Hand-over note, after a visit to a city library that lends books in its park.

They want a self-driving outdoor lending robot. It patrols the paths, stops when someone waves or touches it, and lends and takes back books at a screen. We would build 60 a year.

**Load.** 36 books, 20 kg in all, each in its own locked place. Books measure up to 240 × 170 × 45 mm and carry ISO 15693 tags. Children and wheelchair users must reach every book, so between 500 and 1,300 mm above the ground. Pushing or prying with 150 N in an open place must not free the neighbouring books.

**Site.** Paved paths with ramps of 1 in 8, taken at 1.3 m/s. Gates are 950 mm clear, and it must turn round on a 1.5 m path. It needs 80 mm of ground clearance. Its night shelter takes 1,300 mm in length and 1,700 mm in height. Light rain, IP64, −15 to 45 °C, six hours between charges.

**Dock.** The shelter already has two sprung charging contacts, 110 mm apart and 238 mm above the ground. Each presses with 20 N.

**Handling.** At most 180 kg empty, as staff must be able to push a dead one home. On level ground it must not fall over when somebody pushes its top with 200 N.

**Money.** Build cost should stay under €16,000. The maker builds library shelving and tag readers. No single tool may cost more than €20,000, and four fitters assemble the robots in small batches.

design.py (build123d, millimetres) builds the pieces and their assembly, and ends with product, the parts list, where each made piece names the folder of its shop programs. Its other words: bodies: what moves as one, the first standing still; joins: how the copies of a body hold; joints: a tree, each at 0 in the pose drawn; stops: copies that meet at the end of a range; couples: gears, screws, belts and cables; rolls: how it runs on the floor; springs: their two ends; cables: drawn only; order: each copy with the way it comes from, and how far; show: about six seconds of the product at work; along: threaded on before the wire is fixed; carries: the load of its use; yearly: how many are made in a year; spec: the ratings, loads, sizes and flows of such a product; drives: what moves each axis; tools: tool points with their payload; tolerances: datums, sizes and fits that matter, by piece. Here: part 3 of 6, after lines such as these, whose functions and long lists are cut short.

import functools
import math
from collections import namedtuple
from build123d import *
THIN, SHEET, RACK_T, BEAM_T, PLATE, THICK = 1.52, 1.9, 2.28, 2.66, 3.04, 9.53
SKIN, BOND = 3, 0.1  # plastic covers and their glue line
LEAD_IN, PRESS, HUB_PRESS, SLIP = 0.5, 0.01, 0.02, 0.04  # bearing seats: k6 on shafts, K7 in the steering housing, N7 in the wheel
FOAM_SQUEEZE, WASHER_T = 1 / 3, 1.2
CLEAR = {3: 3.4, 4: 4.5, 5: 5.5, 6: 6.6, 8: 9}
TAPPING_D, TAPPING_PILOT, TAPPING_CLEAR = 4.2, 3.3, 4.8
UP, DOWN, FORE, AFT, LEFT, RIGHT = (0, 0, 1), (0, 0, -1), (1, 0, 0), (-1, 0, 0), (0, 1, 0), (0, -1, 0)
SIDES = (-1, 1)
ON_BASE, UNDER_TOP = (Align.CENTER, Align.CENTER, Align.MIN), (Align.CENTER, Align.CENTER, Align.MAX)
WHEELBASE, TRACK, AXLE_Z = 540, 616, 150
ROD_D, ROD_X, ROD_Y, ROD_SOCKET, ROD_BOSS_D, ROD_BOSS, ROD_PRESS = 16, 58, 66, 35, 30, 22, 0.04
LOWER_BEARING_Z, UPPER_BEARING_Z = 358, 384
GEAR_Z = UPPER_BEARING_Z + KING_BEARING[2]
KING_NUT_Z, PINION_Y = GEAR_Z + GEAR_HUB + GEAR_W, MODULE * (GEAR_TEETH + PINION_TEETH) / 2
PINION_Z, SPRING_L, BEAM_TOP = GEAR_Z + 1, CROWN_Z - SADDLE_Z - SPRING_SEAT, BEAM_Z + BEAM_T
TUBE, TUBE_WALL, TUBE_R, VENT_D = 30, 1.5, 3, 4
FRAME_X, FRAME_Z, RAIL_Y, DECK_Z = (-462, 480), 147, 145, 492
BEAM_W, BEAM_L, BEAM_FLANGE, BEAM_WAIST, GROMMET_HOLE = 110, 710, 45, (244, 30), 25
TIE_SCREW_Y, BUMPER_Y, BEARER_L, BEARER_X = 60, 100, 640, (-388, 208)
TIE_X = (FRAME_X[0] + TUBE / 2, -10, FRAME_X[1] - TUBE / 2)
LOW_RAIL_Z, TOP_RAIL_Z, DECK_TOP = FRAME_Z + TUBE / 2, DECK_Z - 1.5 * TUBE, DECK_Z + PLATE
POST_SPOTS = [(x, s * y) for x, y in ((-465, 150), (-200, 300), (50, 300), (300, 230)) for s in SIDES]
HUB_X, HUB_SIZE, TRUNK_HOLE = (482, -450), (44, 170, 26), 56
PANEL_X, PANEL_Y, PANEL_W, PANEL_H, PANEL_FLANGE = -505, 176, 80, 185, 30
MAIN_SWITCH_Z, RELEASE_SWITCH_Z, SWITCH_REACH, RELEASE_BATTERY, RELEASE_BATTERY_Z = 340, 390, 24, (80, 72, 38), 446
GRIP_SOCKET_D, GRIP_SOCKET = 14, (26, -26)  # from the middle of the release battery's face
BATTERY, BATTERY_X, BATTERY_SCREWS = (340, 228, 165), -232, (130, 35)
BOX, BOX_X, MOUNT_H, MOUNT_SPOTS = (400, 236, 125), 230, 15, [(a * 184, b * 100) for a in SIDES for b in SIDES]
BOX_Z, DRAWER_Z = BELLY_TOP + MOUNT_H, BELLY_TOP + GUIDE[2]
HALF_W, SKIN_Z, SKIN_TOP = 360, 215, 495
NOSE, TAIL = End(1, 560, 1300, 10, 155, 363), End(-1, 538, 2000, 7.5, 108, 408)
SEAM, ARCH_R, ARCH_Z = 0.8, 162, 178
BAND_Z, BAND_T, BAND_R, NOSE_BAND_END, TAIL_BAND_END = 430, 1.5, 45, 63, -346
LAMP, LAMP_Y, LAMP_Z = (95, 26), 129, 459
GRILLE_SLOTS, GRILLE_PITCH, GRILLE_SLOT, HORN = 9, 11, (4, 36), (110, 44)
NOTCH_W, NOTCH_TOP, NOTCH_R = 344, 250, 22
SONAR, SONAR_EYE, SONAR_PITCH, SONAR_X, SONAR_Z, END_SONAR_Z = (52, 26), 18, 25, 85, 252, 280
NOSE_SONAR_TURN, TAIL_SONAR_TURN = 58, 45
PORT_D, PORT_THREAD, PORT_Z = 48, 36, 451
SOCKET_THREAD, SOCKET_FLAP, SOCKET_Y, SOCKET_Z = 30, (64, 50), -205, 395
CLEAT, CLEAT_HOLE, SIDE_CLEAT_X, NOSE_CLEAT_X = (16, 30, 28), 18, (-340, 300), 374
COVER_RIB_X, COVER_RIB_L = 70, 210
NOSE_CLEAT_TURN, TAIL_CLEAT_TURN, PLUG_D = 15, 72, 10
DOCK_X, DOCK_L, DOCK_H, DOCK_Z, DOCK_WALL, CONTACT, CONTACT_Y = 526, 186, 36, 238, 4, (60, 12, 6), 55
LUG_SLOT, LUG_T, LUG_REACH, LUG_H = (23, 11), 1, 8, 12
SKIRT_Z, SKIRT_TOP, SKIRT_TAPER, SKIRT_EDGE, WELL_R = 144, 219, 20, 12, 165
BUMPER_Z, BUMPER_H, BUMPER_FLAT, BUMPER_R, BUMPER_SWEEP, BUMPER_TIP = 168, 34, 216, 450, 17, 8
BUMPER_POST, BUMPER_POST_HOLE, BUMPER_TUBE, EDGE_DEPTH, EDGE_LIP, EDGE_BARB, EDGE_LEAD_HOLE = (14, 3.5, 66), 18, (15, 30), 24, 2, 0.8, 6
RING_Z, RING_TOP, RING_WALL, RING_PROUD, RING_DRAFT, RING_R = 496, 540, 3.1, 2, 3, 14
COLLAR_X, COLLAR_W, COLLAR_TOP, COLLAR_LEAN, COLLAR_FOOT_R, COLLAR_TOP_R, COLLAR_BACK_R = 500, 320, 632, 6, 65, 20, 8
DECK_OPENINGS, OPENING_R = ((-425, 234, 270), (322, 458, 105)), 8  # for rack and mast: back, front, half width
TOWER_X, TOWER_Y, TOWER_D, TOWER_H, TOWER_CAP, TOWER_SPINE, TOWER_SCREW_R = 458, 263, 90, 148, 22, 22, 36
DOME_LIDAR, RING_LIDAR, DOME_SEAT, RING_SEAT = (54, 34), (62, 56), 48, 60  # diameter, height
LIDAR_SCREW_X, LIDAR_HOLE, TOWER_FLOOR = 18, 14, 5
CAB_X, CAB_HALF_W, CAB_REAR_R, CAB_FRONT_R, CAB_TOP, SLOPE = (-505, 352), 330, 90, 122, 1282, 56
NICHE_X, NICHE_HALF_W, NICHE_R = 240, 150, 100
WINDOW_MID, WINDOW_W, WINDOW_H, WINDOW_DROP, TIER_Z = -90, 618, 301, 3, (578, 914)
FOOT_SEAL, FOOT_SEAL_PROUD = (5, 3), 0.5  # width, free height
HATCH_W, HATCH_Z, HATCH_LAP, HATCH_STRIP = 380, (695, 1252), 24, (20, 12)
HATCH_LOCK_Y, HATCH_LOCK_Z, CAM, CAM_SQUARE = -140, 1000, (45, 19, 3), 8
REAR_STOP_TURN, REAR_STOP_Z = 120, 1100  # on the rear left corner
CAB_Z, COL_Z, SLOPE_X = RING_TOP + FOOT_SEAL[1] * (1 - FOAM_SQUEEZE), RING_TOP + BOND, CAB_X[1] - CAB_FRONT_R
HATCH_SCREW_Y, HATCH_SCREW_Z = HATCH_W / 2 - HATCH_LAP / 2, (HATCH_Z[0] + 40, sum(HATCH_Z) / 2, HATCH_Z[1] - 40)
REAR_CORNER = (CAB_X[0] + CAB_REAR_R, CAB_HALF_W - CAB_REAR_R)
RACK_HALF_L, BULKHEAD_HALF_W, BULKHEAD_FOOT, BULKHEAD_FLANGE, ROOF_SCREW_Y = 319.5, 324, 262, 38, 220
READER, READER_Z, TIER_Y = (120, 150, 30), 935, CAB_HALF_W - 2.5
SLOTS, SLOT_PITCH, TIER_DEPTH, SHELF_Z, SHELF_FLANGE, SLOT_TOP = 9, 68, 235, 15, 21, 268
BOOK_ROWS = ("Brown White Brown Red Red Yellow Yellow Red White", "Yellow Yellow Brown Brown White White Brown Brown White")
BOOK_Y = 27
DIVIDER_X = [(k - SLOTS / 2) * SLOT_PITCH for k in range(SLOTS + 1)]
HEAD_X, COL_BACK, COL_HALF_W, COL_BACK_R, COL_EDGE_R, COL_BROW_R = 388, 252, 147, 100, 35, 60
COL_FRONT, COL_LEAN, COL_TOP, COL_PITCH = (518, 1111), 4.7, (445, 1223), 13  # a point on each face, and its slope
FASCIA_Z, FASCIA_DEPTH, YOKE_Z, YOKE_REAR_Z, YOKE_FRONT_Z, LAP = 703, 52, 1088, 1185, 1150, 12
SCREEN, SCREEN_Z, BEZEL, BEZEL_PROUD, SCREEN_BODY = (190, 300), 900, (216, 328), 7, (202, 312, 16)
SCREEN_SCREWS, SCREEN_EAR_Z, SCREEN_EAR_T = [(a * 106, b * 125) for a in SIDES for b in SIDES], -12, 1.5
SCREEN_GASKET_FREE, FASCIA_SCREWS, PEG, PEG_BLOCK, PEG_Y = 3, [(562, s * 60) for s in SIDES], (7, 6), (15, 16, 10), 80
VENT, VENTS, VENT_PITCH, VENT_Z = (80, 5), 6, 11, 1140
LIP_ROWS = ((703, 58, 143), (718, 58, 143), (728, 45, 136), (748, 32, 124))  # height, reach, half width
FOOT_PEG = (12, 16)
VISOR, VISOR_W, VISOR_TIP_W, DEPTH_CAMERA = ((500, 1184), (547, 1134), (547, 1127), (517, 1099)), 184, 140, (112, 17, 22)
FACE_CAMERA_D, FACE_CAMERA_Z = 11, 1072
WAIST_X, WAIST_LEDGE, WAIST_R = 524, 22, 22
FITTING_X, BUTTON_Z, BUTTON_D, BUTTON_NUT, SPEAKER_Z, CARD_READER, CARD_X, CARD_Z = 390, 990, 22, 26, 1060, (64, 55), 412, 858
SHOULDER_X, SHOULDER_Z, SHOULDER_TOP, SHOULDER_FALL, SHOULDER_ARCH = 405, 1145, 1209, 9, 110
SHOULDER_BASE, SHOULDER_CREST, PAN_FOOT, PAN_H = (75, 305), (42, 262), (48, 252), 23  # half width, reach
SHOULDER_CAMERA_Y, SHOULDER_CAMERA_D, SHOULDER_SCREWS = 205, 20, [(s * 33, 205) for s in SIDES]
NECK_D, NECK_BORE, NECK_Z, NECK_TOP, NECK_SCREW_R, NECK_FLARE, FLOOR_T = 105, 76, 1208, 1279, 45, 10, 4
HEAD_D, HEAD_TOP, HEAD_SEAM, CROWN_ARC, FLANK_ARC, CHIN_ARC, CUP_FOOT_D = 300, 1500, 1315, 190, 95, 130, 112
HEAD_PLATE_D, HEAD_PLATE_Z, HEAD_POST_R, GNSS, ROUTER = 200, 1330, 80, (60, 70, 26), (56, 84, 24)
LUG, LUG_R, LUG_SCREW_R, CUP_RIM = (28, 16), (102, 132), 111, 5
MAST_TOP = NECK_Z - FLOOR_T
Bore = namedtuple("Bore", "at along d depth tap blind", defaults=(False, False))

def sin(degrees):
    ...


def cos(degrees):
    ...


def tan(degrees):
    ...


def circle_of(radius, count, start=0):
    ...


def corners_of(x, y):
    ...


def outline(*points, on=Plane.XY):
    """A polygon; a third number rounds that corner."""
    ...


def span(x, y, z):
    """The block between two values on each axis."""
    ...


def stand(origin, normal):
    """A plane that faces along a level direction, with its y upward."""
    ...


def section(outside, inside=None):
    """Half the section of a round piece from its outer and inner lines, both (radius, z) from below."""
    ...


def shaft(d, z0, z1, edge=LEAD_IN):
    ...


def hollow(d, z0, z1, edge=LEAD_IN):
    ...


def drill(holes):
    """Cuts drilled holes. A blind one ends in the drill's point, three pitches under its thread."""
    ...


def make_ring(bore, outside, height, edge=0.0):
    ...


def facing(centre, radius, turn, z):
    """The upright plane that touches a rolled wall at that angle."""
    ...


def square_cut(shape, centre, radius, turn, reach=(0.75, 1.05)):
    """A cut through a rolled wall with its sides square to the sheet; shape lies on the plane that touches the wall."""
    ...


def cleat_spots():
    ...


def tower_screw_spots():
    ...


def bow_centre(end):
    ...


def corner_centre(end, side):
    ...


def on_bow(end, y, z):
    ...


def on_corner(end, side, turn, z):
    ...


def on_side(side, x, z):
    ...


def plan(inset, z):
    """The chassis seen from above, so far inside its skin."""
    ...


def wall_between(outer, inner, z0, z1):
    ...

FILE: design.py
def sonar_planes(end):
    turn = NOSE_SONAR_TURN if end.way > 0 else TAIL_SONAR_TURN
    return [on_corner(end, s, turn, SONAR_Z).location * Rot(0, 0, 90) for s in SIDES] + [on_bow(end, 0, END_SONAR_Z).location]


def lamp_planes(end):
    return [on_bow(end, s * LAMP_Y, LAMP_Z) for s in SIDES]


def sonar_holes(places):
    return [Bore(*((place * Pos(s * SONAR_PITCH / 2, 0, 0)).position, -Plane(place).z_dir), SONAR_EYE, 2 * SKIN) for place in places for s in SIDES]


def arch_cut(end, side):
    """A wheel arch where it runs from the flat side into the rolled corner, square to the sheet on both."""
    centre, way = corner_centre(end, side), -side * end.way
    arc = [(WHEELBASE / 2 - abs(centre[0]) + ARCH_R * cos(turn), ARCH_Z + ARCH_R * sin(turn)) for turn in range(0, 71, 7)]
    rims = []
    for k in (0.9, 1.05):
        curve = Edge.make_spline([Vector(way * u * (k if u > 0 else 1), z) for u, z in arc], parameters=list(range(len(arc))))
        foot = Vector((curve @ 1).X, ARCH_Z)
        rims.append(facing(centre, k * end.corner, side * 90, 0) * Wire([curve, Edge.make_line(curve @ 1, foot), Edge.make_line(foot, curve @ 0)]))
    return Solid.make_loft(rims, ruled=True)


def end_cover(end):
    """Nose or tail, bent hot from flat sheet, with its share of the wheel arches."""
    with BuildPart() as part:
        add(wall_between(0, SKIN, SKIN_Z, SKIN_TOP))
        add(span((end.way * end.seam, end.way * 2 * end.apex), (-2 * HALF_W, 2 * HALF_W), (0, CAB_TOP)), mode=Mode.INTERSECT)
        add([arch_cut(end, side) for side in SIDES], mode=Mode.SUBTRACT)
        drill(sonar_holes(sonar_planes(end)))
        with BuildSketch(*lamp_planes(end)):
            SlotOverall(*LAMP)
        extrude(amount=2 * SKIN, both=True, mode=Mode.SUBTRACT)
    return part.part


def make_nose_cover():
    with BuildPart() as part:
        add(end_cover(NOSE))
        w = NOTCH_W / 2
        add(square_cut(outline((-w, ARCH_Z), (w, ARCH_Z), (w, NOTCH_TOP, NOTCH_R), (-w, NOTCH_TOP, NOTCH_R)), bow_centre(NOSE), NOSE.bow, 0, (0.97, 1.01)), mode=Mode.SUBTRACT)
        with BuildSketch(on_bow(NOSE, 0, LAMP_Z)):
            RectangleRounded(*HORN, 6)
        extrude(amount=2 * SKIN, both=True, mode=Mode.SUBTRACT)
    return part.part


def make_tail_cover():
    with BuildPart() as part:
        add(end_cover(TAIL))
        with BuildSketch(on_bow(TAIL, SOCKET_Y, SOCKET_Z)):
            Circle((SOCKET_THREAD + 0.4) / 2)
        with BuildSketch(*[on_bow(TAIL, PANEL_Y, z) for z in (MAIN_SWITCH_Z, RELEASE_SWITCH_Z)]):  # main switch and brake release
            Circle(BUTTON_D / 2 + 1)
        with BuildSketch(on_bow(TAIL, PANEL_Y + GRIP_SOCKET[0], RELEASE_BATTERY_Z + GRIP_SOCKET[1])):  # socket of the brakes' hand grip
            Circle(GRIP_SOCKET_D / 2 + 1)
        extrude(amount=2 * SKIN, both=True, mode=Mode.SUBTRACT)
    return part.part


def make_side_cover():
    """Flat; the same piece serves both sides."""
    with BuildPart() as part:
        with BuildSketch():
            add(outline((SEAM - TAIL.seam, SKIN_Z), (NOSE.seam - SEAM, SKIN_Z), (NOSE.seam - SEAM, SKIN_TOP), (SEAM - TAIL.seam, SKIN_TOP)))
            with Locations(*[(s * WHEELBASE / 2, ARCH_Z) for s in SIDES]):
                Circle(ARCH_R, mode=Mode.SUBTRACT)
            with Locations(*[(a * SONAR_X, SONAR_Z + b) for a, b in corners_of(1, SONAR_PITCH / 2)]):
                Circle(SONAR_EYE / 2, mode=Mode.SUBTRACT)
            with Locations((0, PORT_Z)):
                Circle((PORT_THREAD + 0.4) / 2, mode=Mode.SUBTRACT)
        extrude(amount=SKIN)
    return part.part


def band(end, start):
    """The tinted strip round an end's lamps."""
    with BuildPart() as part:
        add(wall_between(-BOND - BAND_T, -BOND, BAND_Z, SKIN_TOP))
        add(span((start, end.way * 2 * end.apex), (-2 * HALF_W, 2 * HALF_W), (0, CAB_TOP)), mode=Mode.INTERSECT)
        with BuildSketch(*lamp_planes(end)):
            SlotOverall(*LAMP)
        extrude(amount=2 * SKIN, both=True, mode=Mode.SUBTRACT)
    return part.part


def band_tip(way):
    """What is cut from a band's end to round its lower corner."""
    low = BAND_Z - 0.5
    return outline((0, low, BAND_R), (way * (BAND_R + 5), low), (way * (BAND_R + 5), low - 10), (-way * 60, low - 10), (-way * 60, RING_TOP), (0, RING_TOP))


def make_nose_band():
    with BuildPart() as part:
        add(band(NOSE, corner_centre(NOSE, 1)[0] + BAND_R))
        for side in SIDES:
            add(square_cut(band_tip(-side), corner_centre(NOSE, side), NOSE.corner, side * NOSE_BAND_END), mode=Mode.SUBTRACT)
        with BuildSketch(on_bow(NOSE, 0, LAMP_Z)):
            with GridLocations(GRILLE_PITCH, 0, GRILLE_SLOTS, 1):
                SlotOverall(*GRILLE_SLOT[::-1], rotation=90)
        extrude(amount=2 * SKIN, both=True, mode=Mode.SUBTRACT)
    return part.part


def make_tail_band():
    with BuildPart() as part:
        add(band(TAIL, TAIL_BAND_END + 10))
        extrude(Plane.XZ.shift_origin((TAIL_BAND_END, 0, 0)) * band_tip(-1), 2 * HALF_W, both=True, mode=Mode.SUBTRACT)
    return part.part


CLEAT_HOLES = [Bore((0, 0, -CLEAT_HOLE), RIGHT, TAPPING_PILOT, 16, blind=True)]


def make_cleat():
    """Bonded inside a cover and screwed to the deck, through a plugged hole in the deck cover."""
    with BuildPart() as part:
        Box(*CLEAT, align=(Align.CENTER, Align.MAX, Align.MAX))
        drill(CLEAT_HOLES)
    return part.part


def cleat_planes():
    def in_corners(end, turn):
        return [on_corner(end, s, turn, DECK_Z).offset(BOND - CLEAT[0] ** 2 / (8 * (end.corner - SKIN))) for s in SIDES]

    walls = in_corners(NOSE, NOSE_CLEAT_TURN) + [on_side(s, NOSE_CLEAT_X, DECK_Z) for s in SIDES]
    walls += in_corners(TAIL, TAIL_CLEAT_TURN) + [on_bow(TAIL, 0, DECK_Z)] + [on_side(s, x, DECK_Z) for s in SIDES for x in SIDE_CLEAT_X]
    return [wall.offset(-SKIN - BOND) for wall in walls]


def make_cover_rib():
    """A long cleat, which holds a side cover between its wheel arches."""
    with BuildPart() as part:
        Box(CLEAT[0], COVER_RIB_L, CLEAT[2], align=(Align.CENTER, Align.MAX, Align.MAX))
        drill(CLEAT_HOLES)
    return part.part


def cover_rib_planes():
    return [on_side(b, a * COVER_RIB_X, DECK_Z).offset(-SKIN - BOND) for b in SIDES for a in SIDES]


def make_blanking_plug():
    """Shuts the hole that leads to a screw."""
    r = PLUG_D / 2 + 0.1
    with BuildPart() as part:
        revolve(section([(r - 0.8, -RING_WALL - 2), (r + 0.5, -RING_WALL), (r, -RING_WALL), (r, 0), (r + 1.2, 0), (r + 0.6, 0.6)], [(r - 1.6, -RING_WALL - 2), (r - 1.6, -0.6), (0, -0.6), (0, 0.6)]), Axis.Z)
    return part.part


def skirt_body(wall, past=0.0):
    """The skirt's outside, or with a wall the room in it."""
    inset = SKIN + 0.6 + wall / cos(SKIRT_TAPER) - past * tan(SKIRT_TAPER)
    with BuildPart() as part:
        extrude(-plan(inset, SKIRT_TOP + past), SKIRT_TOP + past - SKIRT_Z - wall, taper=SKIRT_TAPER)
        fillet(part.faces().sort_by(Axis.Z)[0].edges(), SKIRT_EDGE - wall)
    return part.part


SKIRT_SCREWS = [(x, s * TIE_SCREW_Y) for x in TIE_X for s in SIDES]
SKIRT_HOLES = [Bore((x, y, SKIRT_Z), UP, CLEAR[8], SKIN) for x, y in SKIRT_SCREWS]
SKIRT_HOLES += [Bore((end.way * (end.apex - 10), s * BUMPER_Y, LOW_RAIL_Z), (-end.way, 0, 0), BUMPER_POST_HOLE, 35) for end in (NOSE, TAIL) for s in SIDES]
SKIRT_HOLES += [Bore((end.way * (end.apex - 10), 0, BUMPER_Z), (-end.way, 0, 0), EDGE_LEAD_HOLE, 35) for end in (NOSE, TAIL)]


def make_skirt():
    with BuildPart() as part:
        add(skirt_body(0))
        add(skirt_body(SKIN, 1), mode=Mode.SUBTRACT)
        with Locations(*[(x, y, SKIRT_Z) for x, y in corners_of(WHEELBASE / 2, TRACK / 2)]):
            Cylinder(WELL_R, SKIN_TOP, mode=Mode.SUBTRACT)
        drill(SKIRT_HOLES)
    return part.part


def top_edges(body):
    """The edges where the drafted outer wall of a body ends above."""
    foot = body.faces().sort_by(Axis.Z)[0]
    walls = [f for f in body.faces() if f.bounding_box().min.Z < foot.center().Z + 0.01 and f != foot]
    edges = [e for f in walls for e in f.edges() if e.bounding_box().min.Z > foot.center().Z + 1]
    return [e for e in edges if edges.count(e) == 1]


@functools.cache
def ring_body(wall, past=0.0):
    """The deck cover's outside, or with a wall the room in it: a drafted ring whose front rises into the collar."""
    half, top = COLLAR_W / 2 - wall, RING_TOP - wall
    flank = [(half, COLLAR_TOP - wall, COLLAR_TOP_R - wall), (half + 8, top, COLLAR_FOOT_R + wall), (HALF_W + 20, top), (HALF_W + 20, BAND_Z)]
    back = Plane((COLLAR_X + wall, 0, RING_TOP), z_dir=(cos(COLLAR_LEAN), 0, -sin(COLLAR_LEAN)))
    with BuildPart() as drafted:
        extrude(plan(wall - RING_PROUD - past * tan(RING_DRAFT), RING_Z - past), COLLAR_TOP - RING_Z + past + 10, taper=RING_DRAFT)
    with BuildPart() as part:
        extrude(outline(*flank, *[(-p[0], *p[1:]) for p in flank[::-1]], on=Plane.YZ.offset(COLLAR_X - 20)), 100)
        split(bisect_by=back)
        fillet([e for e in part.faces().filter_by(back).sort_by(Axis.X)[0].edges() if e.bounding_box().min.Z > RING_Z], COLLAR_BACK_R - wall)
        add(span((-NOSE.apex, NOSE.apex + 20), (-HALF_W - 20, HALF_W + 20), (BAND_Z, top)))
        add(drafted.part, mode=Mode.INTERSECT)
        fillet(top_edges(part.part), RING_R - wall)
    return part.part


def tower_places():
    return [Pos(TOWER_X, s * TOWER_Y, RING_TOP) * Rot(0, 0, 90 + 90 * s) for s in SIDES]


TOWER_SCREWS = circle_of(TOWER_SCREW_R, 3, 90)
DECK_COVER_HOLES = [(x, y, CLEAR[6]) for x, y in POST_SPOTS] + [(TOWER_X, s * TOWER_Y, 2 * LIDAR_HOLE) for s in SIDES] + [(x, y, PLUG_D) for x, y in cleat_spots()]
DECK_COVER_HOLES += [(x, y, TAPPING_CLEAR) for x, y in tower_screw_spots()]


def deck_cover_openings():
    return [outline(*[(x, y, OPENING_R) for x, y in ((back, -w), (front, -w), (front, w), (back, w))], on=Plane.XY.offset(RING_TOP)) for back, front, w in DECK_OPENINGS]


def make_deck_cover():
    with BuildPart() as part:
        add(ring_body(0))
        cove = [(COLLAR_X - 10, RING_TOP), (COLLAR_X, RING_TOP, SKIN), (COLLAR_X + 4 * tan(COLLAR_LEAN), RING_TOP + 4), (COLLAR_X + 2, RING_TOP - 1), (COLLAR_X - 10, RING_TOP - 1)]
        extrude(outline(*cove, on=Plane.XZ), COLLAR_W / 2 + 30, both=True)
        add(ring_body(RING_WALL, 5), mode=Mode.SUBTRACT)
        for opening in deck_cover_openings():
            extrude(opening, 2 * SKIN, both=True, mode=Mode.SUBTRACT)
        drill([Bore((x, y, RING_TOP), DOWN, d, 2 * SKIN) for x, y, d in DECK_COVER_HOLES])
    return part.part


def tower(lidar, seat, cone):
    """A lidar's pedestal and rain cap, joined by a spine that leans on the column."""
    r, under = TOWER_D / 2, TOWER_H - TOWER_CAP
    with BuildPart() as part:
        Cylinder(r, seat, align=ON_BASE)
        fillet(part.edges().sort_by(Axis.Z)[-1], 5)
        tip = [(0, under - cone), (16, under - cone), (r - 6, under)] if cone else [(0, under)]
        revolve(outline(*tip, (r, under, 5), (r, TOWER_H, 12), (0, TOWER_H), on=Plane.XZ), Axis.Z)
        reach, front = TOWER_Y - COL_HALF_W + SKIN - 0.5, lidar[0] / 2 + 4
        extrude(outline((front, 0), (reach, 0), (reach, TOWER_H - 2), (20, TOWER_H - 2), (20, under + 2), (front, under + 2), on=Plane.YZ), TOWER_SPINE / 2, both=True)
        Cylinder(TOWER_SCREW_R - 8, seat - TOWER_FLOOR, align=ON_BASE, mode=Mode.SUBTRACT)
        drill([Bore((x, y, 0), UP, TAPPING_PILOT, 14) for x, y in TOWER_SCREWS])
        drill([Bore((x, 0, seat - TOWER_FLOOR), UP, d, 6) for x, d in ((0, LIDAR_HOLE), (-LIDAR_SCREW_X, CLEAR[3]), (LIDAR_SCREW_X, CLEAR[3]))])
    return part.part


def make_right_tower():
    return tower(DOME_LIDAR, DOME_SEAT, 40)


def make_left_tower():
    return tower(RING_LIDAR, RING_SEAT, 0)


LIDAR_THREADS = [Bore((s * LIDAR_SCREW_X, 0, 0), UP, 3, 7, tap=True) for s in SIDES]


def make_dome_lidar():
    r, height = DOME_LIDAR[0] / 2, DOME_LIDAR[1]
    with BuildPart() as part:
        revolve(outline((0, 0), (r, 0), (r, 10), (r - 3, 10), (r - 3, height, 22), (0, height), on=Plane.XZ), Axis.Z)
        drill(LIDAR_THREADS)
    return part.part


def make_ring_lidar():
    r, height = RING_LIDAR[0] / 2, RING_LIDAR[1]
    with BuildPart() as part:
        revolve(section([(r, 0), (r, 8), (r - 1, 9), (r - 1, height - 7), (r, height - 6), (r, height)]), Axis.Z)
        drill(LIDAR_THREADS)
    return part.part


def make_sonar():
    with BuildPart() as part:
        with BuildSketch(Plane.XY.offset(BOND)):
            SlotOverall(*SONAR)
        extrude(amount=4, taper=12)
        with BuildSketch(Plane.XY.offset(BOND + 4)):
            with GridLocations(SONAR_PITCH, 0, 2, 1):
                Circle(SONAR_EYE / 2)
                Circle(SONAR_EYE / 2 - 1.5, mode=Mode.SUBTRACT)
        extrude(amount=-1.5, mode=Mode.SUBTRACT)
        with BuildSketch(Plane.XY.offset(BOND)):
            with GridLocations(SONAR_PITCH, 0, 2, 1):
                Circle(SONAR_EYE / 2 - 0.2)
        extrude(amount=-16)
    return part.part


def make_side_camera():
    r = PORT_THREAD / 2
    with BuildPart() as part:
        revolve(outline((0, -30), (r - 1.5, -30), (r - 1.5, -12), (r, -12), (r, 0), (PORT_D / 2, 0), (PORT_D / 2, 3, 1.5), (9, 3), (7, 1.5), (0, 3), on=Plane.XZ), Axis.Z)
    return part.part


def make_lamp():
    with BuildPart() as part:
        with BuildSketch(Plane.XY.offset(BAND_T)):
            SlotOverall(LAMP[0] - 0.4, LAMP[1] - 0.4)
        extrude(amount=-22)
    return part.part


def make_horn():
    with BuildPart() as part:
        with BuildSketch(Plane.XY.offset(-1.5)):
            RectangleRounded(HORN[0] - 2 * BOND, HORN[1] - 2 * BOND, 6 - BOND)
        extrude(amount=-26)
    return part.part


def make_charging_socket():
    """Under a sprung flap."""
    r, (width, height) = SOCKET_THREAD / 2, SOCKET_FLAP
    with BuildPart() as part:
        revolve(section([(r - 1.5, -32), (r - 1.5, -12), (r, -12), (r, 0)]), Axis.Z)
        with BuildSketch():
            RectangleRounded(width, height, 6)
        extrude(amount=3)
        with BuildSketch(Plane.XY.offset(3)):
            RectangleRounded(width - 6, height - 6, 4)
            RectangleRounded(width - 9, height - 9, 2.5, mode=Mode.SUBTRACT)
        extrude(amount=-2, mode=Mode.SUBTRACT)
        with Locations((0, height / 2 - 4, 3)):
            Cylinder(2.2, width / 2, rotation=(0, 90, 0))
    return part.part


CONTACT_SCREW_Y = (CONTACT_Y - 18, CONTACT_Y + 18)
CONTACT_HOLES = [Bore((x, 0, 0), UP, 4, CONTACT[2], tap=True) for x in (*(y - CONTACT_Y for y in CONTACT_SCREW_Y), 0)]

def make_dock_block():
    """Half of the recess under the nose; turned over, it is the other half. The lug lies on the contact itself, in a slot of the wall."""
    with BuildPart() as part:
        extrude(plan(SKIN + BOND, -DOCK_H / 2), DOCK_H)
        add(span((DOCK_X, NOSE.apex), (BOND, DOCK_L), (-DOCK_H, DOCK_H)), mode=Mode.INTERSECT)
        add(span((DOCK_X + DOCK_WALL, NOSE.apex), (-1, NOTCH_W / 2), (DOCK_WALL - DOCK_H / 2, DOCK_H / 2 - DOCK_WALL)), mode=Mode.SUBTRACT)
        drill([Bore((DOCK_X, y, 0), FORE, CLEAR[4], 2 * DOCK_WALL) for y in CONTACT_SCREW_Y])
        with BuildSketch(stand((DOCK_X, CONTACT_Y, 0), FORE)):
            RectangleRounded(*LUG_SLOT, 2)
        extrude(amount=DOCK_WALL, mode=Mode.SUBTRACT)
    return part.part


def make_dock_contact():
    with BuildPart() as part:
        Box(*CONTACT, align=ON_BASE)
        drill(CONTACT_HOLES)
    return part.part


def make_contact_lug():
    with BuildPart() as part:
        with BuildSketch():
            with Locations((LUG_REACH / 2 - 1, 0)):
                SlotOverall(LUG_REACH + 8, 9)
            Circle(CLEAR[4] / 2, mode=Mode.SUBTRACT)
        extrude(amount=LUG_T)
        with Locations((LUG_REACH, 0, 0)):
            Cylinder(2.7, LUG_H, align=ON_BASE)
    return part.part


BUMPER_BEND_R, BUMPER_SCREW_Z = BUMPER_R + BUMPER_TUBE[0] / 2, LOW_RAIL_Z - BUMPER_Z
BUMPER_HOLES = [Bore((BUMPER_TUBE[0], s * BUMPER_Y, BUMPER_SCREW_Z), AFT, d, depth) for d, depth in ((11, 2 * TUBE_WALL), (CLEAR[6], BUMPER_TUBE[0])) for s in SIDES]
BUMPER_HOLES += [Bore((BUMPER_TUBE[0], 0, 0), AFT, EDGE_LEAD_HOLE, BUMPER_TUBE[0])]


def along_bumper(profile):
    """A section, drawn ahead of the bar's back, run along the straight middle and round both ends."""
    with BuildPart() as part:
        extrude(profile, BUMPER_FLAT / 2, dir=LEFT)
        bend = Axis((-BUMPER_R, BUMPER_FLAT / 2, 0), UP)
        start = Pos(0, BUMPER_FLAT / 2) * profile
        revolve(start, bend, BUMPER_SWEEP)
        extrude(start.rotate(bend, BUMPER_SWEEP), BUMPER_TIP, dir=(-sin(BUMPER_SWEEP), cos(BUMPER_SWEEP), 0))
        mirror(about=Plane.XZ)
    return part.part


def make_bumper_bar():
    """A tube; the screws' heads lie inside it."""
    with BuildSketch(Plane.XZ) as sketch:
        with Locations((BUMPER_TUBE[0] / 2, 0)):
            RectangleRounded(*BUMPER_TUBE, TUBE_R)
            RectangleRounded(*[size - 2 * TUBE_WALL for size in BUMPER_TUBE], TUBE_R - TUBE_WALL, mode=Mode.SUBTRACT)
    with BuildPart() as part:
        add(along_bumper(sketch.sketch.face()))
        drill(BUMPER_HOLES)
    return part.part


def make_bumper_post():
    d, wall, length = BUMPER_POST
    return make_ring(d - 2 * wall, d, length)


def make_safety_edge():
    """Uncut: its two lips clip over the bar after the screws are in, and its lead's sleeve passes through. It is the foremost part of the robot."""
    (depth, height), half = BUMPER_TUBE, BUMPER_H / 2
    with BuildSketch(Plane.XZ) as sketch:
        add(outline((-EDGE_LIP, -half, 1), (depth + EDGE_DEPTH, -half, half - 1), (depth + EDGE_DEPTH, half, half - 1), (-EDGE_LIP, half, 1)))
        RectangleRounded(depth, height, TUBE_R, align=(Align.MIN, Align.CENTER), mode=Mode.SUBTRACT)
        Rectangle(depth, height - 2 * EDGE_BARB, mode=Mode.SUBTRACT)
    with BuildPart() as part:
        add(along_bumper(sketch.sketch.face()))
        with Locations(Plane((-EDGE_LIP, 0, 0), z_dir=FORE)):
            Cylinder(EDGE_LEAD_HOLE / 2 - BOND, EDGE_LIP + depth + 1, align=ON_BASE)
    return part.part


# ================================================================ cabinet shell
def slope_z(x):
    """The underside of the roof."""
    return CAB_TOP - max(x - SLOPE_X - SKIN * tan(SLOPE / 2), 0) * tan(SLOPE)


def cabinet_plan(inset, z):
    (rear, front), w = CAB_X, CAB_HALF_W - inset
    return outline((rear + inset, -w, CAB_REAR_R - inset), (front - inset, -w, CAB_FRONT_R - inset),
                   (front - inset, w, CAB_FRONT_R - inset), (rear + inset, w, CAB_REAR_R - inset), on=Plane.XY.offset(z))


def niche_plan(wall, z):
    x, w = NICHE_X - wall, NICHE_HALF_W + wall
    return outline((x, -w, NICHE_R + wall), (NOSE.apex, -w), (NOSE.apex, w), (x, w, NICHE_R + wall), on=Plane.XY.offset(z))


def slope_cut(centre, radius, turn):
    """What lies above the roof's underside on a quarter round, square to the sheet."""
    steps = [k * 7 for k in range(-7, 8)]
    points = [Vector(radius * tan(a), slope_z(centre[0] + radius * cos(turn + a)) - 0.3) for a in steps]
    curve = Edge.make_spline(points)
    top = [Vector(p.X, CAB_TOP + 20) for p in (points[-1], points[0])]
    shape = Face(Wire([curve, *(Edge.make_line(a, b) for a, b in zip([points[-1], *top], [*top, points[0]]))]))
    return square_cut(shape, centre, radius, turn, (0.6, 1.1))


def make_cabinet_wall():
    """One sheet, bent hot round four corners."""
    with BuildPart() as part:
        extrude(cabinet_plan(0, CAB_Z), CAB_TOP - CAB_Z)
        extrude(cabinet_plan(SKIN, CAB_Z), CAB_TOP - CAB_Z, mode=Mode.SUBTRACT)
        extrude(niche_plan(SKIN + BOND, CAB_Z), CAB_TOP, mode=Mode.SUBTRACT)
        add([slope_cut((SLOPE_X, s * (CAB_HALF_W - CAB_FRONT_R)), CAB_FRONT_R, s * 45) for s in SIDES], mode=Mode.SUBTRACT)
        add(span((SLOPE_X, NOSE.apex), (CAB_FRONT_R - CAB_HALF_W + 4, CAB_HALF_W - CAB_FRONT_R - 4), (slope_z(CAB_X[1]) - 0.6, CAB_TOP + 1)), mode=Mode.SUBTRACT)
        with Locations(*[(WINDOW_MID, 0, z - WINDOW_DROP) for z in TIER_Z]):
            Box(WINDOW_W, 2 * HALF_W, WINDOW_H, align=ON_BASE, mode=Mode.SUBTRACT)
        with BuildSketch(stand((CAB_X[0], 0, sum(HATCH_Z) / 2), AFT)):
            RectangleRounded(HATCH_W - 2 * HATCH_LAP, HATCH_Z[1] - HATCH_Z[0] - 2 * HATCH_LAP, 10)
        extrude(amount=2 * SKIN, both=True, mode=Mode.SUBTRACT)
        drill([Bore((CAB_X[0], s * HATCH_SCREW_Y, z), FORE, TAPPING_CLEAR, 2 * SKIN) for s in SIDES for z in HATCH_SCREW_Z])
        button = Wire([Edge.make_circle(BUTTON_D / 2 + 0.6, Plane((0, REAR_STOP_Z, 0)), turn, turn + 180) for turn in (0, 180)])
        add(square_cut(button, REAR_CORNER, CAB_REAR_R, REAR_STOP_TURN), mode=Mode.SUBTRACT)
    return part.part


def make_niche():
    """The wall of the recess in which the column stands."""
    with BuildPart() as part:
        extrude(niche_plan(SKIN, CAB_Z), slope_z(NICHE_X) - 0.6 - CAB_Z)
        extrude(niche_plan(0, CAB_Z), CAB_TOP, mode=Mode.SUBTRACT)
        split(bisect_by=Plane.YZ.offset(CAB_X[1]), keep=Keep.BOTTOM)
        add([slope_cut((NICHE_X + NICHE_R, s * (NICHE_HALF_W - NICHE_R)), NICHE_R, s * 135) for s in SIDES], mode=Mode.SUBTRACT)
        x = NICHE_X + NICHE_R + 4
        extrude(outline((x, slope_z(x) - 0.6), (x + 20, slope_z(x + 20) - 0.6), (x + 20, CAB_TOP), (x, CAB_TOP), on=Plane.XZ), HALF_W, both=True, mode=Mode.SUBTRACT)
    return part.part


def make_foot_seal():
    """Foam tape on the deck cover, at its free height; wall and niche sink into it."""
    width, height = FOOT_SEAL
    with BuildPart() as part:
        for inset, mode in ((-FOOT_SEAL_PROUD, Mode.ADD), (width - FOOT_SEAL_PROUD, Mode.SUBTRACT)):
            extrude(cabinet_plan(inset, RING_TOP) - niche_plan(inset, RING_TOP), height, dir=UP, mode=mode)
    return part.part


ROOF_SCREWS = [(x, s * ROOF_SCREW_Y) for x in BEARER_X for s in SIDES]


def make_roof():
    """Flat over the books, then bent down round the column."""
    knee = Vector(SLOPE_X + SKIN * sin(SLOPE), 0, CAB_TOP - SKIN + SKIN * cos(SLOPE))
    ramp, stretch = Plane(knee, x_dir=(cos(SLOPE), 0, -sin(SLOPE)), z_dir=(sin(SLOPE), 0, cos(SLOPE))), 1 / cos(SLOPE)
    reach = (CAB_X[1] - knee.X) * stretch
    with BuildPart() as part:
        extrude(cabinet_plan(0, CAB_TOP), SKIN)
        split(bisect_by=Plane.YZ.offset(SLOPE_X), keep=Keep.BOTTOM)
        revolve(part.faces().sort_by(Axis.X)[-1], Axis((SLOPE_X, 0, CAB_TOP - SKIN), LEFT), SLOPE)
        with BuildSketch(ramp):
            Rectangle(reach, 2 * (CAB_HALF_W - CAB_FRONT_R), align=(Align.MIN, Align.CENTER))
            with GridLocations(0, 2 * (CAB_HALF_W - CAB_FRONT_R), 1, 2):
                Ellipse(reach, CAB_FRONT_R)
            split(bisect_by=Plane.YZ)
            with Locations(((NICHE_X + NICHE_R - knee.X) * stretch, 0)):
                Rectangle(reach, 2 * NICHE_HALF_W, align=(Align.MIN, Align.CENTER), mode=Mode.SUBTRACT)
                Rectangle(2 * NICHE_R * stretch, 2 * (NICHE_HALF_W - NICHE_R), mode=Mode.SUBTRACT)
                with GridLocations(0, 2 * (NICHE_HALF_W - NICHE_R), 1, 2):
                    Ellipse(NICHE_R * stretch, NICHE_R, mode=Mode.SUBTRACT)
        extrude(amount=SKIN)
        drill([Bore((x, y, CAB_TOP), UP, CLEAR[6], 2 * SKIN) for x, y in ROOF_SCREWS])
    return part.part


def make_hatch():
    """Opens the aisle between the two banks of slots, where the reader and the locks' release wires are. To change a board or a lock, column and cabinet are lifted off."""
    with BuildPart() as part:
        with BuildSketch():
            RectangleRounded(HATCH_W, HATCH_Z[1] - HATCH_Z[0], 12)
            with Locations(*[(s * HATCH_SCREW_Y, z - sum(HATCH_Z) / 2) for s in SIDES for z in HATCH_SCREW_Z]):
                Circle(TAPPING_CLEAR / 2, mode=Mode.SUBTRACT)
            with Locations((-HATCH_LOCK_Y, HATCH_LOCK_Z - sum(HATCH_Z) / 2)):
                Circle((BUTTON_D + 0.3) / 2, mode=Mode.SUBTRACT)
        extrude(amount=SKIN)
    return part.part


CAM_Z = -2 * SKIN - HATCH_STRIP[1] - 0.2
CAM_THREAD = Bore((0, 0, CAM_Z - CAM[2] + 0.2), UP, 5, 10, tap=True)


def make_hatch_lock():
    """Drawn locked; z = 0 is the hatch's outer face."""
    r = BUTTON_D / 2
    with BuildPart() as part:
        revolve(section([(r - 1, CAM_Z), (r - 1, -14), (r, -14), (r, 0), (r + 3, 0), (r + 3, 3), (r, 6)]), Axis.Z)
        with Locations((0, 0, CAM_Z)):
            Box(CAM_SQUARE, CAM_SQUARE, CAM[2] - 0.2, align=UNDER_TOP)
        with Locations((0, 0, 6)):
            Box(2, 9, 10, mode=Mode.SUBTRACT)
        drill([CAM_THREAD])
    return part.part


def make_hatch_cam():
    reach, width, thickness = CAM
    with BuildPart() as part:
        with BuildSketch():
            with Locations(((reach - width / 2) / 2, 0)):
                RectangleRounded(reach + width / 2, width, 5)
            Rectangle(CAM_SQUARE + 0.1, CAM_SQUARE + 0.1, mode=Mode.SUBTRACT)
        extrude(amount=-thickness)
    return part.part


HATCH_STRIP_L = HATCH_Z[1] - HATCH_Z[0] - 40
HATCH_STRIP_HOLES = [Bore((0, z - sum(HATCH_Z) / 2, 0), DOWN, TAPPING_PILOT, HATCH_STRIP[1]) for z in HATCH_SCREW_Z]


def make_hatch_strip():
    """Takes the hatch's screws."""
    with BuildPart() as part:
        Box(HATCH_STRIP[0], HATCH_STRIP_L, HATCH_STRIP[1], align=UNDER_TOP)
        drill(HATCH_STRIP_HOLES)
    return part.part


# ================================================================ column and head
def front_x(z):
    return COL_FRONT[0] + (COL_FRONT[1] - z) * tan(COL_LEAN)


def top_z(x):
    return COL_TOP[1] + (COL_TOP[0] - x) * tan(COL_PITCH)


def on_front(z):
    return Plane((front_x(z), 0, z), x_dir=LEFT, z_dir=(cos(COL_LEAN), 0, sin(COL_LEAN)))


def on_flank(side, x, z):
    return stand((x, side * (COL_HALF_W - SKIN - BOND), z), (0, side, 0))


def visor_plane():
    """The visor's underside, which the depth camera looks through."""
    (x0, z0), (x1, z1) = VISOR[2:]
    return Plane(((x0 + x1) / 2, 0, (z0 + z1) / 2), x_dir=LEFT, z_dir=(z0 - z1, 0, x1 - x0))


@functools.cache
def column_body(wall):
    """The column's outside, or with a wall the room in it."""
    brow_z = (top_z(front_x(0)) - wall + wall * tan(COL_PITCH)) / (1 - tan(COL_LEAN) * tan(COL_PITCH))
    low, back = RING_TOP - wall, COL_BACK + wall
    side = outline((back, low), (front_x(low) - wall, low), (front_x(brow_z) - wall, brow_z, COL_BROW_R - wall), (back, top_z(back) - wall), on=Plane.XZ)
    with BuildPart() as part:
        extrude(side, COL_HALF_W - wall, both=True)
        fillet(part.edges().filter_by(Axis.Z), COL_BACK_R - wall)
        fillet(part.edges().filter_by(lambda e: e.center().X > COL_FRONT[0] - 10 and abs(e.center().Y) > 1 and e.bounding_box().size.Z > 100), COL_EDGE_R - wall)
    return part.part


def white_region(z0, z1):
    """The part of the column that is white, between two heights."""
    def edge(z):
        return (front_x(z) - FASCIA_DEPTH, z)
    side = outline(edge(FASCIA_Z), (NOSE.apex + 50, FASCIA_Z), (NOSE.apex + 50, HEAD_SEAM), (NICHE_X, HEAD_SEAM), (NICHE_X, YOKE_REAR_Z),
                   (COL_BACK + COL_BACK_R + 3, YOKE_REAR_Z), edge(YOKE_FRONT_Z), on=Plane.XZ.offset(-HALF_W))
    return Solid.extrude(side, (0, -2 * HALF_W, 0)) & span((0, 2 * NOSE.apex), (-HALF_W, HALF_W), (z0, z1))


PEG_SPOTS = [(front_x(YOKE_Z) - SKIN / 2 - PEG_BLOCK[0] / 2, s * PEG_Y, YOKE_Z) for s in SIDES]
SCREEN_FACE = BEZEL_PROUD - SKIN - SCREEN_GASKET_FREE * (1 - FOAM_SQUEEZE)


def make_fascia():
    """The white front round the screen, with its drip lip. With the two screws under the lip out, it swings off its pegs and bares the computers."""
    screen = on_front(SCREEN_Z)
    with BuildPart() as part:
        add(column_body(0))
        for z, reach, half in LIP_ROWS:
            with BuildSketch(Plane.XY.offset(z)):
                with Locations((COL_FRONT[0], 0)):
                    Ellipse(half, reach, rotation=90)
        loft(ruled=True)
        with BuildSketch(screen.offset(-1)):
            RectangleRounded(*BEZEL, 8)
        extrude(amount=BEZEL_PROUD + 1, taper=20)
        add(column_body(SKIN), mode=Mode.SUBTRACT)
        add(white_region(FASCIA_Z, YOKE_Z), mode=Mode.INTERSECT)
        with BuildSketch(screen.offset(-1)):
            with Locations(*SCREEN_SCREWS):
                Circle(4.5)
        extrude(amount=SCREEN_EAR_Z + 1)
        with BuildSketch(screen.offset(BEZEL_PROUD - SKIN)):
            Rectangle(SCREEN_BODY[0] + 1, SCREEN_BODY[1] + 1)
        extrude(amount=-30, mode=Mode.SUBTRACT)
        with BuildSketch(screen):
            RectangleRounded(*SCREEN, 3)
        extrude(amount=30, mode=Mode.SUBTRACT)
        drill([Bore(screen.from_local_coords((x, y, SCREEN_EAR_Z)), screen.z_dir, 2.3, 10) for x, y in SCREEN_SCREWS])
        drill([Bore(on_front(FACE_CAMERA_Z).origin, -screen.z_dir, FACE_CAMERA_D, 2 * SKIN)])
        drill([Bore((x, y, FASCIA_Z), UP, TAPPING_PILOT, 12) for x, y in FASCIA_SCREWS])
        with Locations(*PEG_SPOTS):
            Box(*PEG_BLOCK, align=UNDER_TOP)
            Cone(PEG[0] / 2, PEG[0] / 2 - LEAD_IN, PEG[1], align=ON_BASE)
    return part.part


NECK_SCREWS = circle_of(NECK_SCREW_R, 4, 45)


def make_yoke():
    """The column's cap, with the camera visor and the neck's well."""
    with BuildPart() as visor:
        extrude(outline(*VISOR, (VISOR[0][0] - 10, VISOR[3][1]), on=Plane.XZ), VISOR_W / 2, both=True)
        root, tip = COL_FRONT[0] - 10, VISOR[1][0] + 1
        extrude(outline((root - 30, -VISOR_W / 2), (root, -VISOR_W / 2), (tip, -VISOR_TIP_W / 2), (tip, VISOR_TIP_W / 2), (root, VISOR_W / 2), (root - 30, VISOR_W / 2)),
                HEAD_SEAM, mode=Mode.INTERSECT)
    with BuildPart() as room:
        add(column_body(SKIN))
        with Locations((HEAD_X, 0, MAST_TOP)):
            Cylinder(NECK_D / 2 + SKIN + 0.5, 100, align=ON_BASE, mode=Mode.SUBTRACT)
    with BuildPart() as part:
        add(column_body(0))
        add(visor.part)
        add(room.part, mode=Mode.SUBTRACT)
        add(white_region(YOKE_Z, HEAD_SEAM), mode=Mode.INTERSECT)
        with BuildSketch(visor_plane().offset(1)):
            SlotOverall(*DEPTH_CAMERA[:2])
        extrude(amount=-45, mode=Mode.SUBTRACT)
        drill([Bore((HEAD_X, 0, NECK_Z + 60), DOWN, NECK_D + 0.6, 60), Bore((HEAD_X, 0, NECK_Z), DOWN, TRUNK_HOLE, 2 * FLOOR_T)])
        drill([Bore((HEAD_X + x, y, NECK_Z), DOWN, CLEAR[5], 2 * FLOOR_T) for x, y in NECK_SCREWS])
        with Locations(*PEG_SPOTS):
            Box(*PEG_BLOCK, align=ON_BASE)
        drill([Bore(at, UP, PEG[0] + 0.6, PEG_BLOCK[2]) for at in PEG_SPOTS])
    return part.part


def make_column_back():
    """The black sides and back, bent hot from one sheet. The computers' warm air leaves by slots that the niche shelters."""
    def plan_of(wall):
        x, w, r = COL_BACK + wall, COL_HALF_W - wall, COL_BACK_R - wall
        return outline((x, -w, r), (NOSE.apex, -w), (NOSE.apex, w), (x, w, r), on=Plane.XY.offset(RING_TOP))

    def edge(z):
        return (front_x(z) - FASCIA_DEPTH + LAP, z)

    side = outline((NICHE_X, COL_Z), (COLLAR_X - 2, COL_Z), (COLLAR_X - 2 + (COLLAR_TOP - RING_TOP) * tan(COLLAR_LEAN), COLLAR_TOP), edge(FASCIA_Z + 20),
                   edge(YOKE_FRONT_Z + 4), (COL_BACK + COL_BACK_R + 3, YOKE_REAR_Z + LAP), (NICHE_X, YOKE_REAR_Z + LAP), on=Plane.XZ)
    with BuildPart() as part:
        extrude(plan_of(SKIN + BOND), CAB_TOP)
        extrude(plan_of(2 * SKIN + BOND), CAB_TOP, mode=Mode.SUBTRACT)
        extrude(side, HALF_W, both=True, mode=Mode.INTERSECT)
        with BuildSketch(Plane.XZ):
            with Locations((FITTING_X, BUTTON_Z)):
                Circle((BUTTON_D + 0.3) / 2)
            with Locations((FITTING_X + 6, SPEAKER_Z)):
                with GridLocations(10, 10, 4, 5):
                    Circle(2.5)
            with Locations((SHOULDER_X, SHOULDER_Z + 10)):
                Circle(5)
        extrude(amount=HALF_W, both=True, mode=Mode.SUBTRACT)
        with BuildSketch(on_flank(-1, CARD_X, CARD_Z)):
            RectangleRounded(*CARD_READER, 3)
        extrude(amount=-2 * SKIN, mode=Mode.SUBTRACT)
        with BuildSketch(stand((COL_BACK, 0, VENT_Z), FORE)):
            with GridLocations(0, VENT_PITCH, 1, VENTS):
                SlotOverall(*VENT)
        extrude(amount=3 * SKIN, mode=Mode.SUBTRACT)
    return part.part


def foot_peg_spots():
    """One behind the column's back, and one inside each of its corners."""
    reach = (COL_BACK_R - 2 * SKIN - FOOT_PEG[0] / 2 - LEAD_IN) * cos(45)
    return [(COL_BACK + SKIN - FOOT_PEG[0] / 2 - 0.3, 0), *((COL_BACK + COL_BACK_R - reach, s * (COL_HALF_W - COL_BACK_R + reach)) for s in SIDES)]


def make_foot_peg():
    """Three are bonded to the deck cover, and the column's foot comes down between them."""
    d, height = FOOT_PEG
    with BuildPart() as part:
        revolve(section([(d / 2, 0), (d / 2, height / 2), (d / 4, height)]), Axis.Z)
    return part.part


def make_waist():
    """The black band between the fascia and the collar, with its ledge."""
    half = COL_HALF_W - 2 * (SKIN + BOND)

    def floor(z, front, wall):
        w = half - wall
        return outline((COLLAR_X - 15, -w), (front - wall, -w, WAIST_R - wall), (front - wall, w, WAIST_R - wall), (COLLAR_X - 15, w), on=Plane.XY.offset(z))

    low = COLLAR_TOP + 0.5
    with BuildPart() as part:
        loft([floor(low, WAIST_X + WAIST_LEDGE, 0), floor(low + 2, WAIST_X + WAIST_LEDGE, 0), floor(low + 14, WAIST_X, 0), floor(FASCIA_Z - 4, WAIST_X, 0)], ruled=True)
        extrude(floor(FASCIA_Z - 4, WAIST_X + WAIST_LEDGE + 8, 0), 4)
        with BuildSketch(Plane.XY.offset(FASCIA_Z)):
            with Locations(*[(x - 8, y) for x, y in FASCIA_SCREWS]):
                SlotOverall(32, 16)
        extrude(amount=-4)
        extrude(floor(low, WAIST_X, SKIN), FASCIA_Z - low, mode=Mode.SUBTRACT)
        drill([Bore((x, y, FASCIA_Z), DOWN, TAPPING_CLEAR, 4) for x, y in FASCIA_SCREWS])
    return part.part


def tongue(half, reach, z):
    return outline((SHOULDER_X - half, -100), (SHOULDER_X - half, -reach, 0.9 * half), (SHOULDER_X + half, -reach, 0.9 * half), (SHOULDER_X + half, -100), on=Plane.XY.offset(z))


def make_right_shoulder():
    arch = Plane((SHOULDER_X, -COL_HALF_W, SHOULDER_TOP - SHOULDER_ARCH), z_dir=(0, -cos(SHOULDER_FALL), -sin(SHOULDER_FALL)))
    with BuildPart() as part:
        loft([tongue(*SHOULDER_BASE, SHOULDER_Z), tongue(*SHOULDER_CREST, SHOULDER_TOP + 3)], ruled=True)
        with BuildSketch(arch):
            Circle(SHOULDER_ARCH)
        extrude(amount=HALF_W, both=True, mode=Mode.INTERSECT)
        split(bisect_by=Plane.XZ.offset(COL_HALF_W - 12))
        fillet([e for e in part.edges() if e.bounding_box().min.Z > SHOULDER_Z + 10 and e.center().Y < -COL_HALF_W], 10)
        add(column_body(-BOND), mode=Mode.SUBTRACT)
        loft([tongue(26, 280, SHOULDER_Z), tongue(26, 268, SHOULDER_Z + 18), tongue(4, 245, SHOULDER_Z + 40)], ruled=True, mode=Mode.SUBTRACT)
        drill([Bore((SHOULDER_X + x, -y, SHOULDER_Z), UP, TAPPING_PILOT, 14) for x, y in SHOULDER_SCREWS])
    return part.part


def make_left_shoulder():
    return mirror(make_right_shoulder(), Plane.XZ)


def make_shoulder_pan():
    """The black underside of either shoulder; its camera watches the slots' side."""
    low = SHOULDER_Z - PAN_H
    with BuildPart() as part:
        loft([tongue(*PAN_FOOT, low), tongue(SHOULDER_BASE[0] - 1, SHOULDER_BASE[1] - 1, SHOULDER_Z - 2), tongue(SHOULDER_BASE[0] - 1, SHOULDER_BASE[1] - 1, SHOULDER_Z)], ruled=True)
        split(bisect_by=Plane.XZ.offset(COL_HALF_W + BOND))
        drill([Bore((SHOULDER_X, -SHOULDER_CAMERA_Y, low), UP, SHOULDER_CAMERA_D, PAN_H), Bore((SHOULDER_X, -SHOULDER_CAMERA_Y, SHOULDER_Z), DOWN, 44, PAN_H - 4)])
        for x, y in SHOULDER_SCREWS:
            drill([Bore((SHOULDER_X + x, -y, low), UP, d, depth) for d, depth in ((TAPPING_CLEAR, PAN_H), (10, PAN_H - 5))])
    return part.part


def neck_flare_plane():
    return Plane((HEAD_X, 0, top_z(HEAD_X) + BOND), x_dir=(cos(COL_PITCH), 0, -sin(COL_PITCH)), z_dir=(sin(COL_PITCH), 0, cos(COL_PITCH)))


def make_neck_flare():
    """Lies on the yoke's slope and sheds rain from the well."""
    with BuildPart() as part:
        revolve(section([(NECK_D / 2 + NECK_FLARE, 0), (NECK_D / 2 + NECK_FLARE, 1.5), (NECK_D / 2 + 5, NECK_FLARE - 2)]), Axis.Z)
        with Locations(Rot(0, -COL_PITCH, 0)):
            Cylinder(NECK_D / 2 + 0.4, NECK_D, mode=Mode.SUBTRACT)
    return part.part


NECK_L = NECK_TOP - NECK_Z
NECK_OUTSIDE, NECK_INSIDE = shaft(NECK_D, 0, NECK_L), hollow(NECK_BORE, 0, NECK_L)
NECK_HOLES = [Bore((x, y, NECK_L), DOWN, 6, NECK_L) for x, y in NECK_SCREWS]


def make_neck():
    with BuildPart() as part:
        revolve(section(NECK_OUTSIDE, NECK_INSIDE), Axis.Z)
        drill(NECK_HOLES)
    return part.part


HEAD_WAIST = HEAD_TOP - CROWN_ARC + math.sqrt((CROWN_ARC - FLANK_ARC) ** 2 - (HEAD_D / 2 - FLANK_ARC) ** 2)  # its widest line
SEAM_R = HEAD_D / 2 - CHIN_ARC + math.sqrt(CHIN_ARC**2 - (HEAD_WAIST - HEAD_SEAM) ** 2)


def head_body(wall):
    """Three tangent arcs from the crown to below the seam, about the head's own axis."""
    lean = math.degrees(math.acos((HEAD_D / 2 - FLANK_ARC) / (CROWN_ARC - FLANK_ARC)))
    with BuildPart() as part:
        with BuildSketch(Plane.XZ):
            with BuildLine():
                crown = CenterArc((0, HEAD_TOP - CROWN_ARC), CROWN_ARC - wall, lean, 90 - lean)
                CenterArc((HEAD_D / 2 - FLANK_ARC, HEAD_WAIST), FLANK_ARC - wall, 0, lean)
                chin = CenterArc((HEAD_D / 2 - CHIN_ARC, HEAD_WAIST), CHIN_ARC - wall, -45, 45)
                Polyline(chin @ 0, (0, (chin @ 0).Y), crown @ 1)
            make_face()
        revolve(axis=Axis.Z)
    return part.part


def make_dome():
    with BuildPart() as part:
        add(head_body(0))
        add(head_body(SKIN), mode=Mode.SUBTRACT)
        split(bisect_by=Plane.XY.offset(HEAD_SEAM))
    return part.part


HEAD_POSTS, LUG_SPOTS, CUP_TOP = circle_of(HEAD_POST_R, 4, 45), circle_of(LUG_SCREW_R, 3, 0), HEAD_SEAM - BOND + CUP_RIM


def make_dome_lug():
    """Bonded inside the dome; a screw comes up into it through the cup."""
    with BuildPart() as part:
        add(span(LUG_R, (-LUG[0] / 2, LUG[0] / 2), (CUP_TOP, CUP_TOP + LUG[1])))
        add(head_body(SKIN + BOND), mode=Mode.INTERSECT)
        drill([Bore((LUG_SCREW_R, 0, CUP_TOP), UP, TAPPING_PILOT, LUG[1] - 3)])
    return part.part


def make_head_cup():
    def bowl(wall):
        foot, rim = (CUP_FOOT_D / 2, NECK_TOP + wall), (SEAM_R - 2 * wall, HEAD_SEAM - BOND)
        with BuildSketch(Plane.XZ) as sketch:
            with BuildLine():
                RadiusArc(foot, rim, -CHIN_ARC)
                Polyline(rim, (0, rim[1]), (0, foot[1]), foot)
            make_face()
        return sketch.sketch

    with BuildPart() as room:
        revolve(bowl(FLOOR_T), Axis.Z)
        with Locations((0, 0, CUP_TOP)):
            Cylinder(SEAM_R - 2 * FLOOR_T - 0.5, CUP_RIM + 1, align=UNDER_TOP)
        with Locations(*[(x, y, CUP_TOP) for x, y in LUG_SPOTS]):
            Cylinder(10, CUP_TOP - NECK_TOP, align=UNDER_TOP, mode=Mode.SUBTRACT)
    with BuildPart() as part:
        revolve(bowl(0), Axis.Z)
        with Locations((0, 0, CUP_TOP)):
            Cylinder(SEAM_R - 4.5, CUP_RIM, align=UNDER_TOP)
        add(room.part, mode=Mode.SUBTRACT)
        for d, top in ((TAPPING_CLEAR, CUP_TOP), (9.5, CUP_TOP - CUP_RIM)):
            drill([Bore((x, y, NECK_TOP), UP, d, top - NECK_TOP) for x, y in LUG_SPOTS])
        with BuildSketch(Plane.XY.offset(HEAD_PLATE_Z)):
            with Locations(*HEAD_POSTS):
                Circle(5.5)
        extrude(amount=NECK_TOP + 9.5 - HEAD_PLATE_Z)
        drill([Bore((x, y, HEAD_PLATE_Z), DOWN, TAPPING_PILOT, 14) for x, y in HEAD_POSTS])
        drill([Bore((x, y, NECK_TOP), UP, d, 2 * FLOOR_T) for x, y, d in ((0, 0, TRUNK_HOLE), *((*p, CLEAR[5]) for p in NECK_SCREWS))])
    return part.part


def make_screen():
    """Its origin is the middle of the column's face; the glass comes up into the bezel."""
    with BuildPart() as part:
        with Locations((0, 0, SCREEN_FACE)):
            Box(*SCREEN_BODY, align=UNDER_TOP)
            Box(SCREEN[0] - 3, SCREEN[1] - 3, 4, align=ON_BASE)
        with BuildSketch(Plane.XY.offset(SCREEN_EAR_Z)):
            with GridLocations(0, 2 * SCREEN_SCREWS[-1][1], 1, 2):
                RectangleRounded(2 * SCREEN_SCREWS[-1][0] + 9, 14, 3)
            with Locations(*SCREEN_SCREWS):
                Circle(CLEAR[3] / 2, mode=Mode.SUBTRACT)
        extrude(amount=-SCREEN_EAR_T)
    return part.part


def make_screen_gasket():
    """Between the screen's rim and the bezel."""
    with BuildPart() as part:
        with BuildSketch():
            RectangleRounded(*SCREEN_BODY[:2], 2)
            RectangleRounded(*SCREEN, 3, mode=Mode.SUBTRACT)
        extrude(amount=SCREEN_GASKET_FREE)
    return part.part


def make_depth_camera():
    with BuildPart() as part:
        with BuildSketch():
            SlotOverall(DEPTH_CAMERA[0] - 0.3, DEPTH_CAMERA[1] - 0.3)
        extrude(amount=-DEPTH_CAMERA[2])
    return part.part


def make_small_camera(hole, wall):
    """A board camera whose lens barrel is bonded in a wall."""
    with BuildPart() as part:
        Cylinder(hole / 2 - BOND, wall + 1, align=UNDER_TOP)
        with Locations((0, 0, -wall - BOND)):
            Box(24, 16, 14, align=UNDER_TOP)
    return part.part


def make_speaker():
    with BuildPart() as part:
        with BuildSketch(Plane.XY.offset(-SKIN - BOND)):
            RectangleRounded(50, 64, 8)
        extrude(amount=-22, taper=15)
    return part.part


def make_card_reader():
    with BuildPart() as part:
        with BuildSketch(Plane.XY.offset(0.5)):
            RectangleRounded(CARD_READER[0] - 0.3, CARD_READER[1] - 0.3, 3)
        extrude(amount=-22)
    return part.part


def make_button(head, height):
    """For a 22 mm panel hole."""
    with BuildPart() as part:
        stem = [(14, 0), (14, height - 10), (head / 2, height - 10)] if height > 10 else [(head / 2, 0)]
        revolve(outline((0, -34), (BUTTON_D / 2 - 1, -34), (BUTTON_D / 2 - 1, -14), (BUTTON_D / 2, -14), (BUTTON_D / 2, 0), *stem, (head / 2, height, min(height / 2, 7)), (0, height), on=Plane.XZ), Axis.Z)
    return part.part


# ================================================================ where every copy stands
CORNERS = {"front right": (1, -1), "rear right": (-1, -1), "front left": (1, 1), "rear left": (-1, 1)}
MODULES = [Pos(a * WHEELBASE / 2, b * TRACK / 2) * Rot(0, 0, 90 + 90 * b) for a, b in CORNERS.values()]
WHEELS = [module * Pos(0, 0, AXLE_Z) * Rot(90, 0, 0) for module in MODULES]
TIERS = [Pos(WINDOW_MID, s * TIER_Y, z) * Rot(0, 0, 90 + 90 * s) for s in SIDES for z in TIER_Z[::-1]]
SLOT_NAMES = [f"{side}{k + 1}" for side in "BA" for k in range(len(TIER_Z) * SLOTS)]
BUMPERS = [Pos(x + s * BUMPER_POST[2], 0, BUMPER_Z) * Rot(0, 0, 90 - 90 * s) for x, s in zip(FRAME_X, SIDES)]
BULKHEADS = [Pos(WINDOW_MID + s * (RACK_HALF_L + RACK_T), 0, DECK_TOP) * Rot(0, 0, 90 + 90 * s) for s in SIDES]
HOME, BOX_PLACE, DRAWER_PLACE, HEAD_PLACE = [Location()], Pos(BOX_X, 0, BOX_Z), Pos(BATTERY_X, 0, DRAWER_Z), Pos(HEAD_X, 0, HEAD_PLATE_Z)
HATCH_PLACE, COMPUTER_PLACE = stand((CAB_X[0], 0, sum(HATCH_Z) / 2), AFT).location, stand((HEAD_X + TUBE / 2, 0, 0), FORE).location
POST_X = [a * WHEELBASE / 2 + b * (BEAM_W + TUBE) / 2 for a, b in corners_of(1, 1)]
BOOK_SPOTS = [(f"{colour} book", tier * Pos(x + SLOT_PITCH / 2, BOOK_Y, SHELF_Z)) for tier, row in zip(TIERS, BOOK_ROWS[::-1]) for x, colour in zip(DIVIDER_X, row.split())]


def pointing(at, way=UP):
    return Plane(at, z_dir=way).location


def level(spots, z, way=UP):
    return [pointing((x, y, z), way) for x, y in spots]


def within(frames, *places):
    return [frame * place for frame in frames for place in places]


RODS, FLIP = [(s * ROD_X, ROD_Y) for s in SIDES], Rot(180, 0, 0)
KING_BEARINGS = within(MODULES, Pos(0, 0, LOWER_BEARING_Z), Pos(0, 0, GEAR_Z) * FLIP)
PINIONS = within(MODULES, Pos(0, PINION_Y, PINION_Z) * Rot(0, 0, -90))
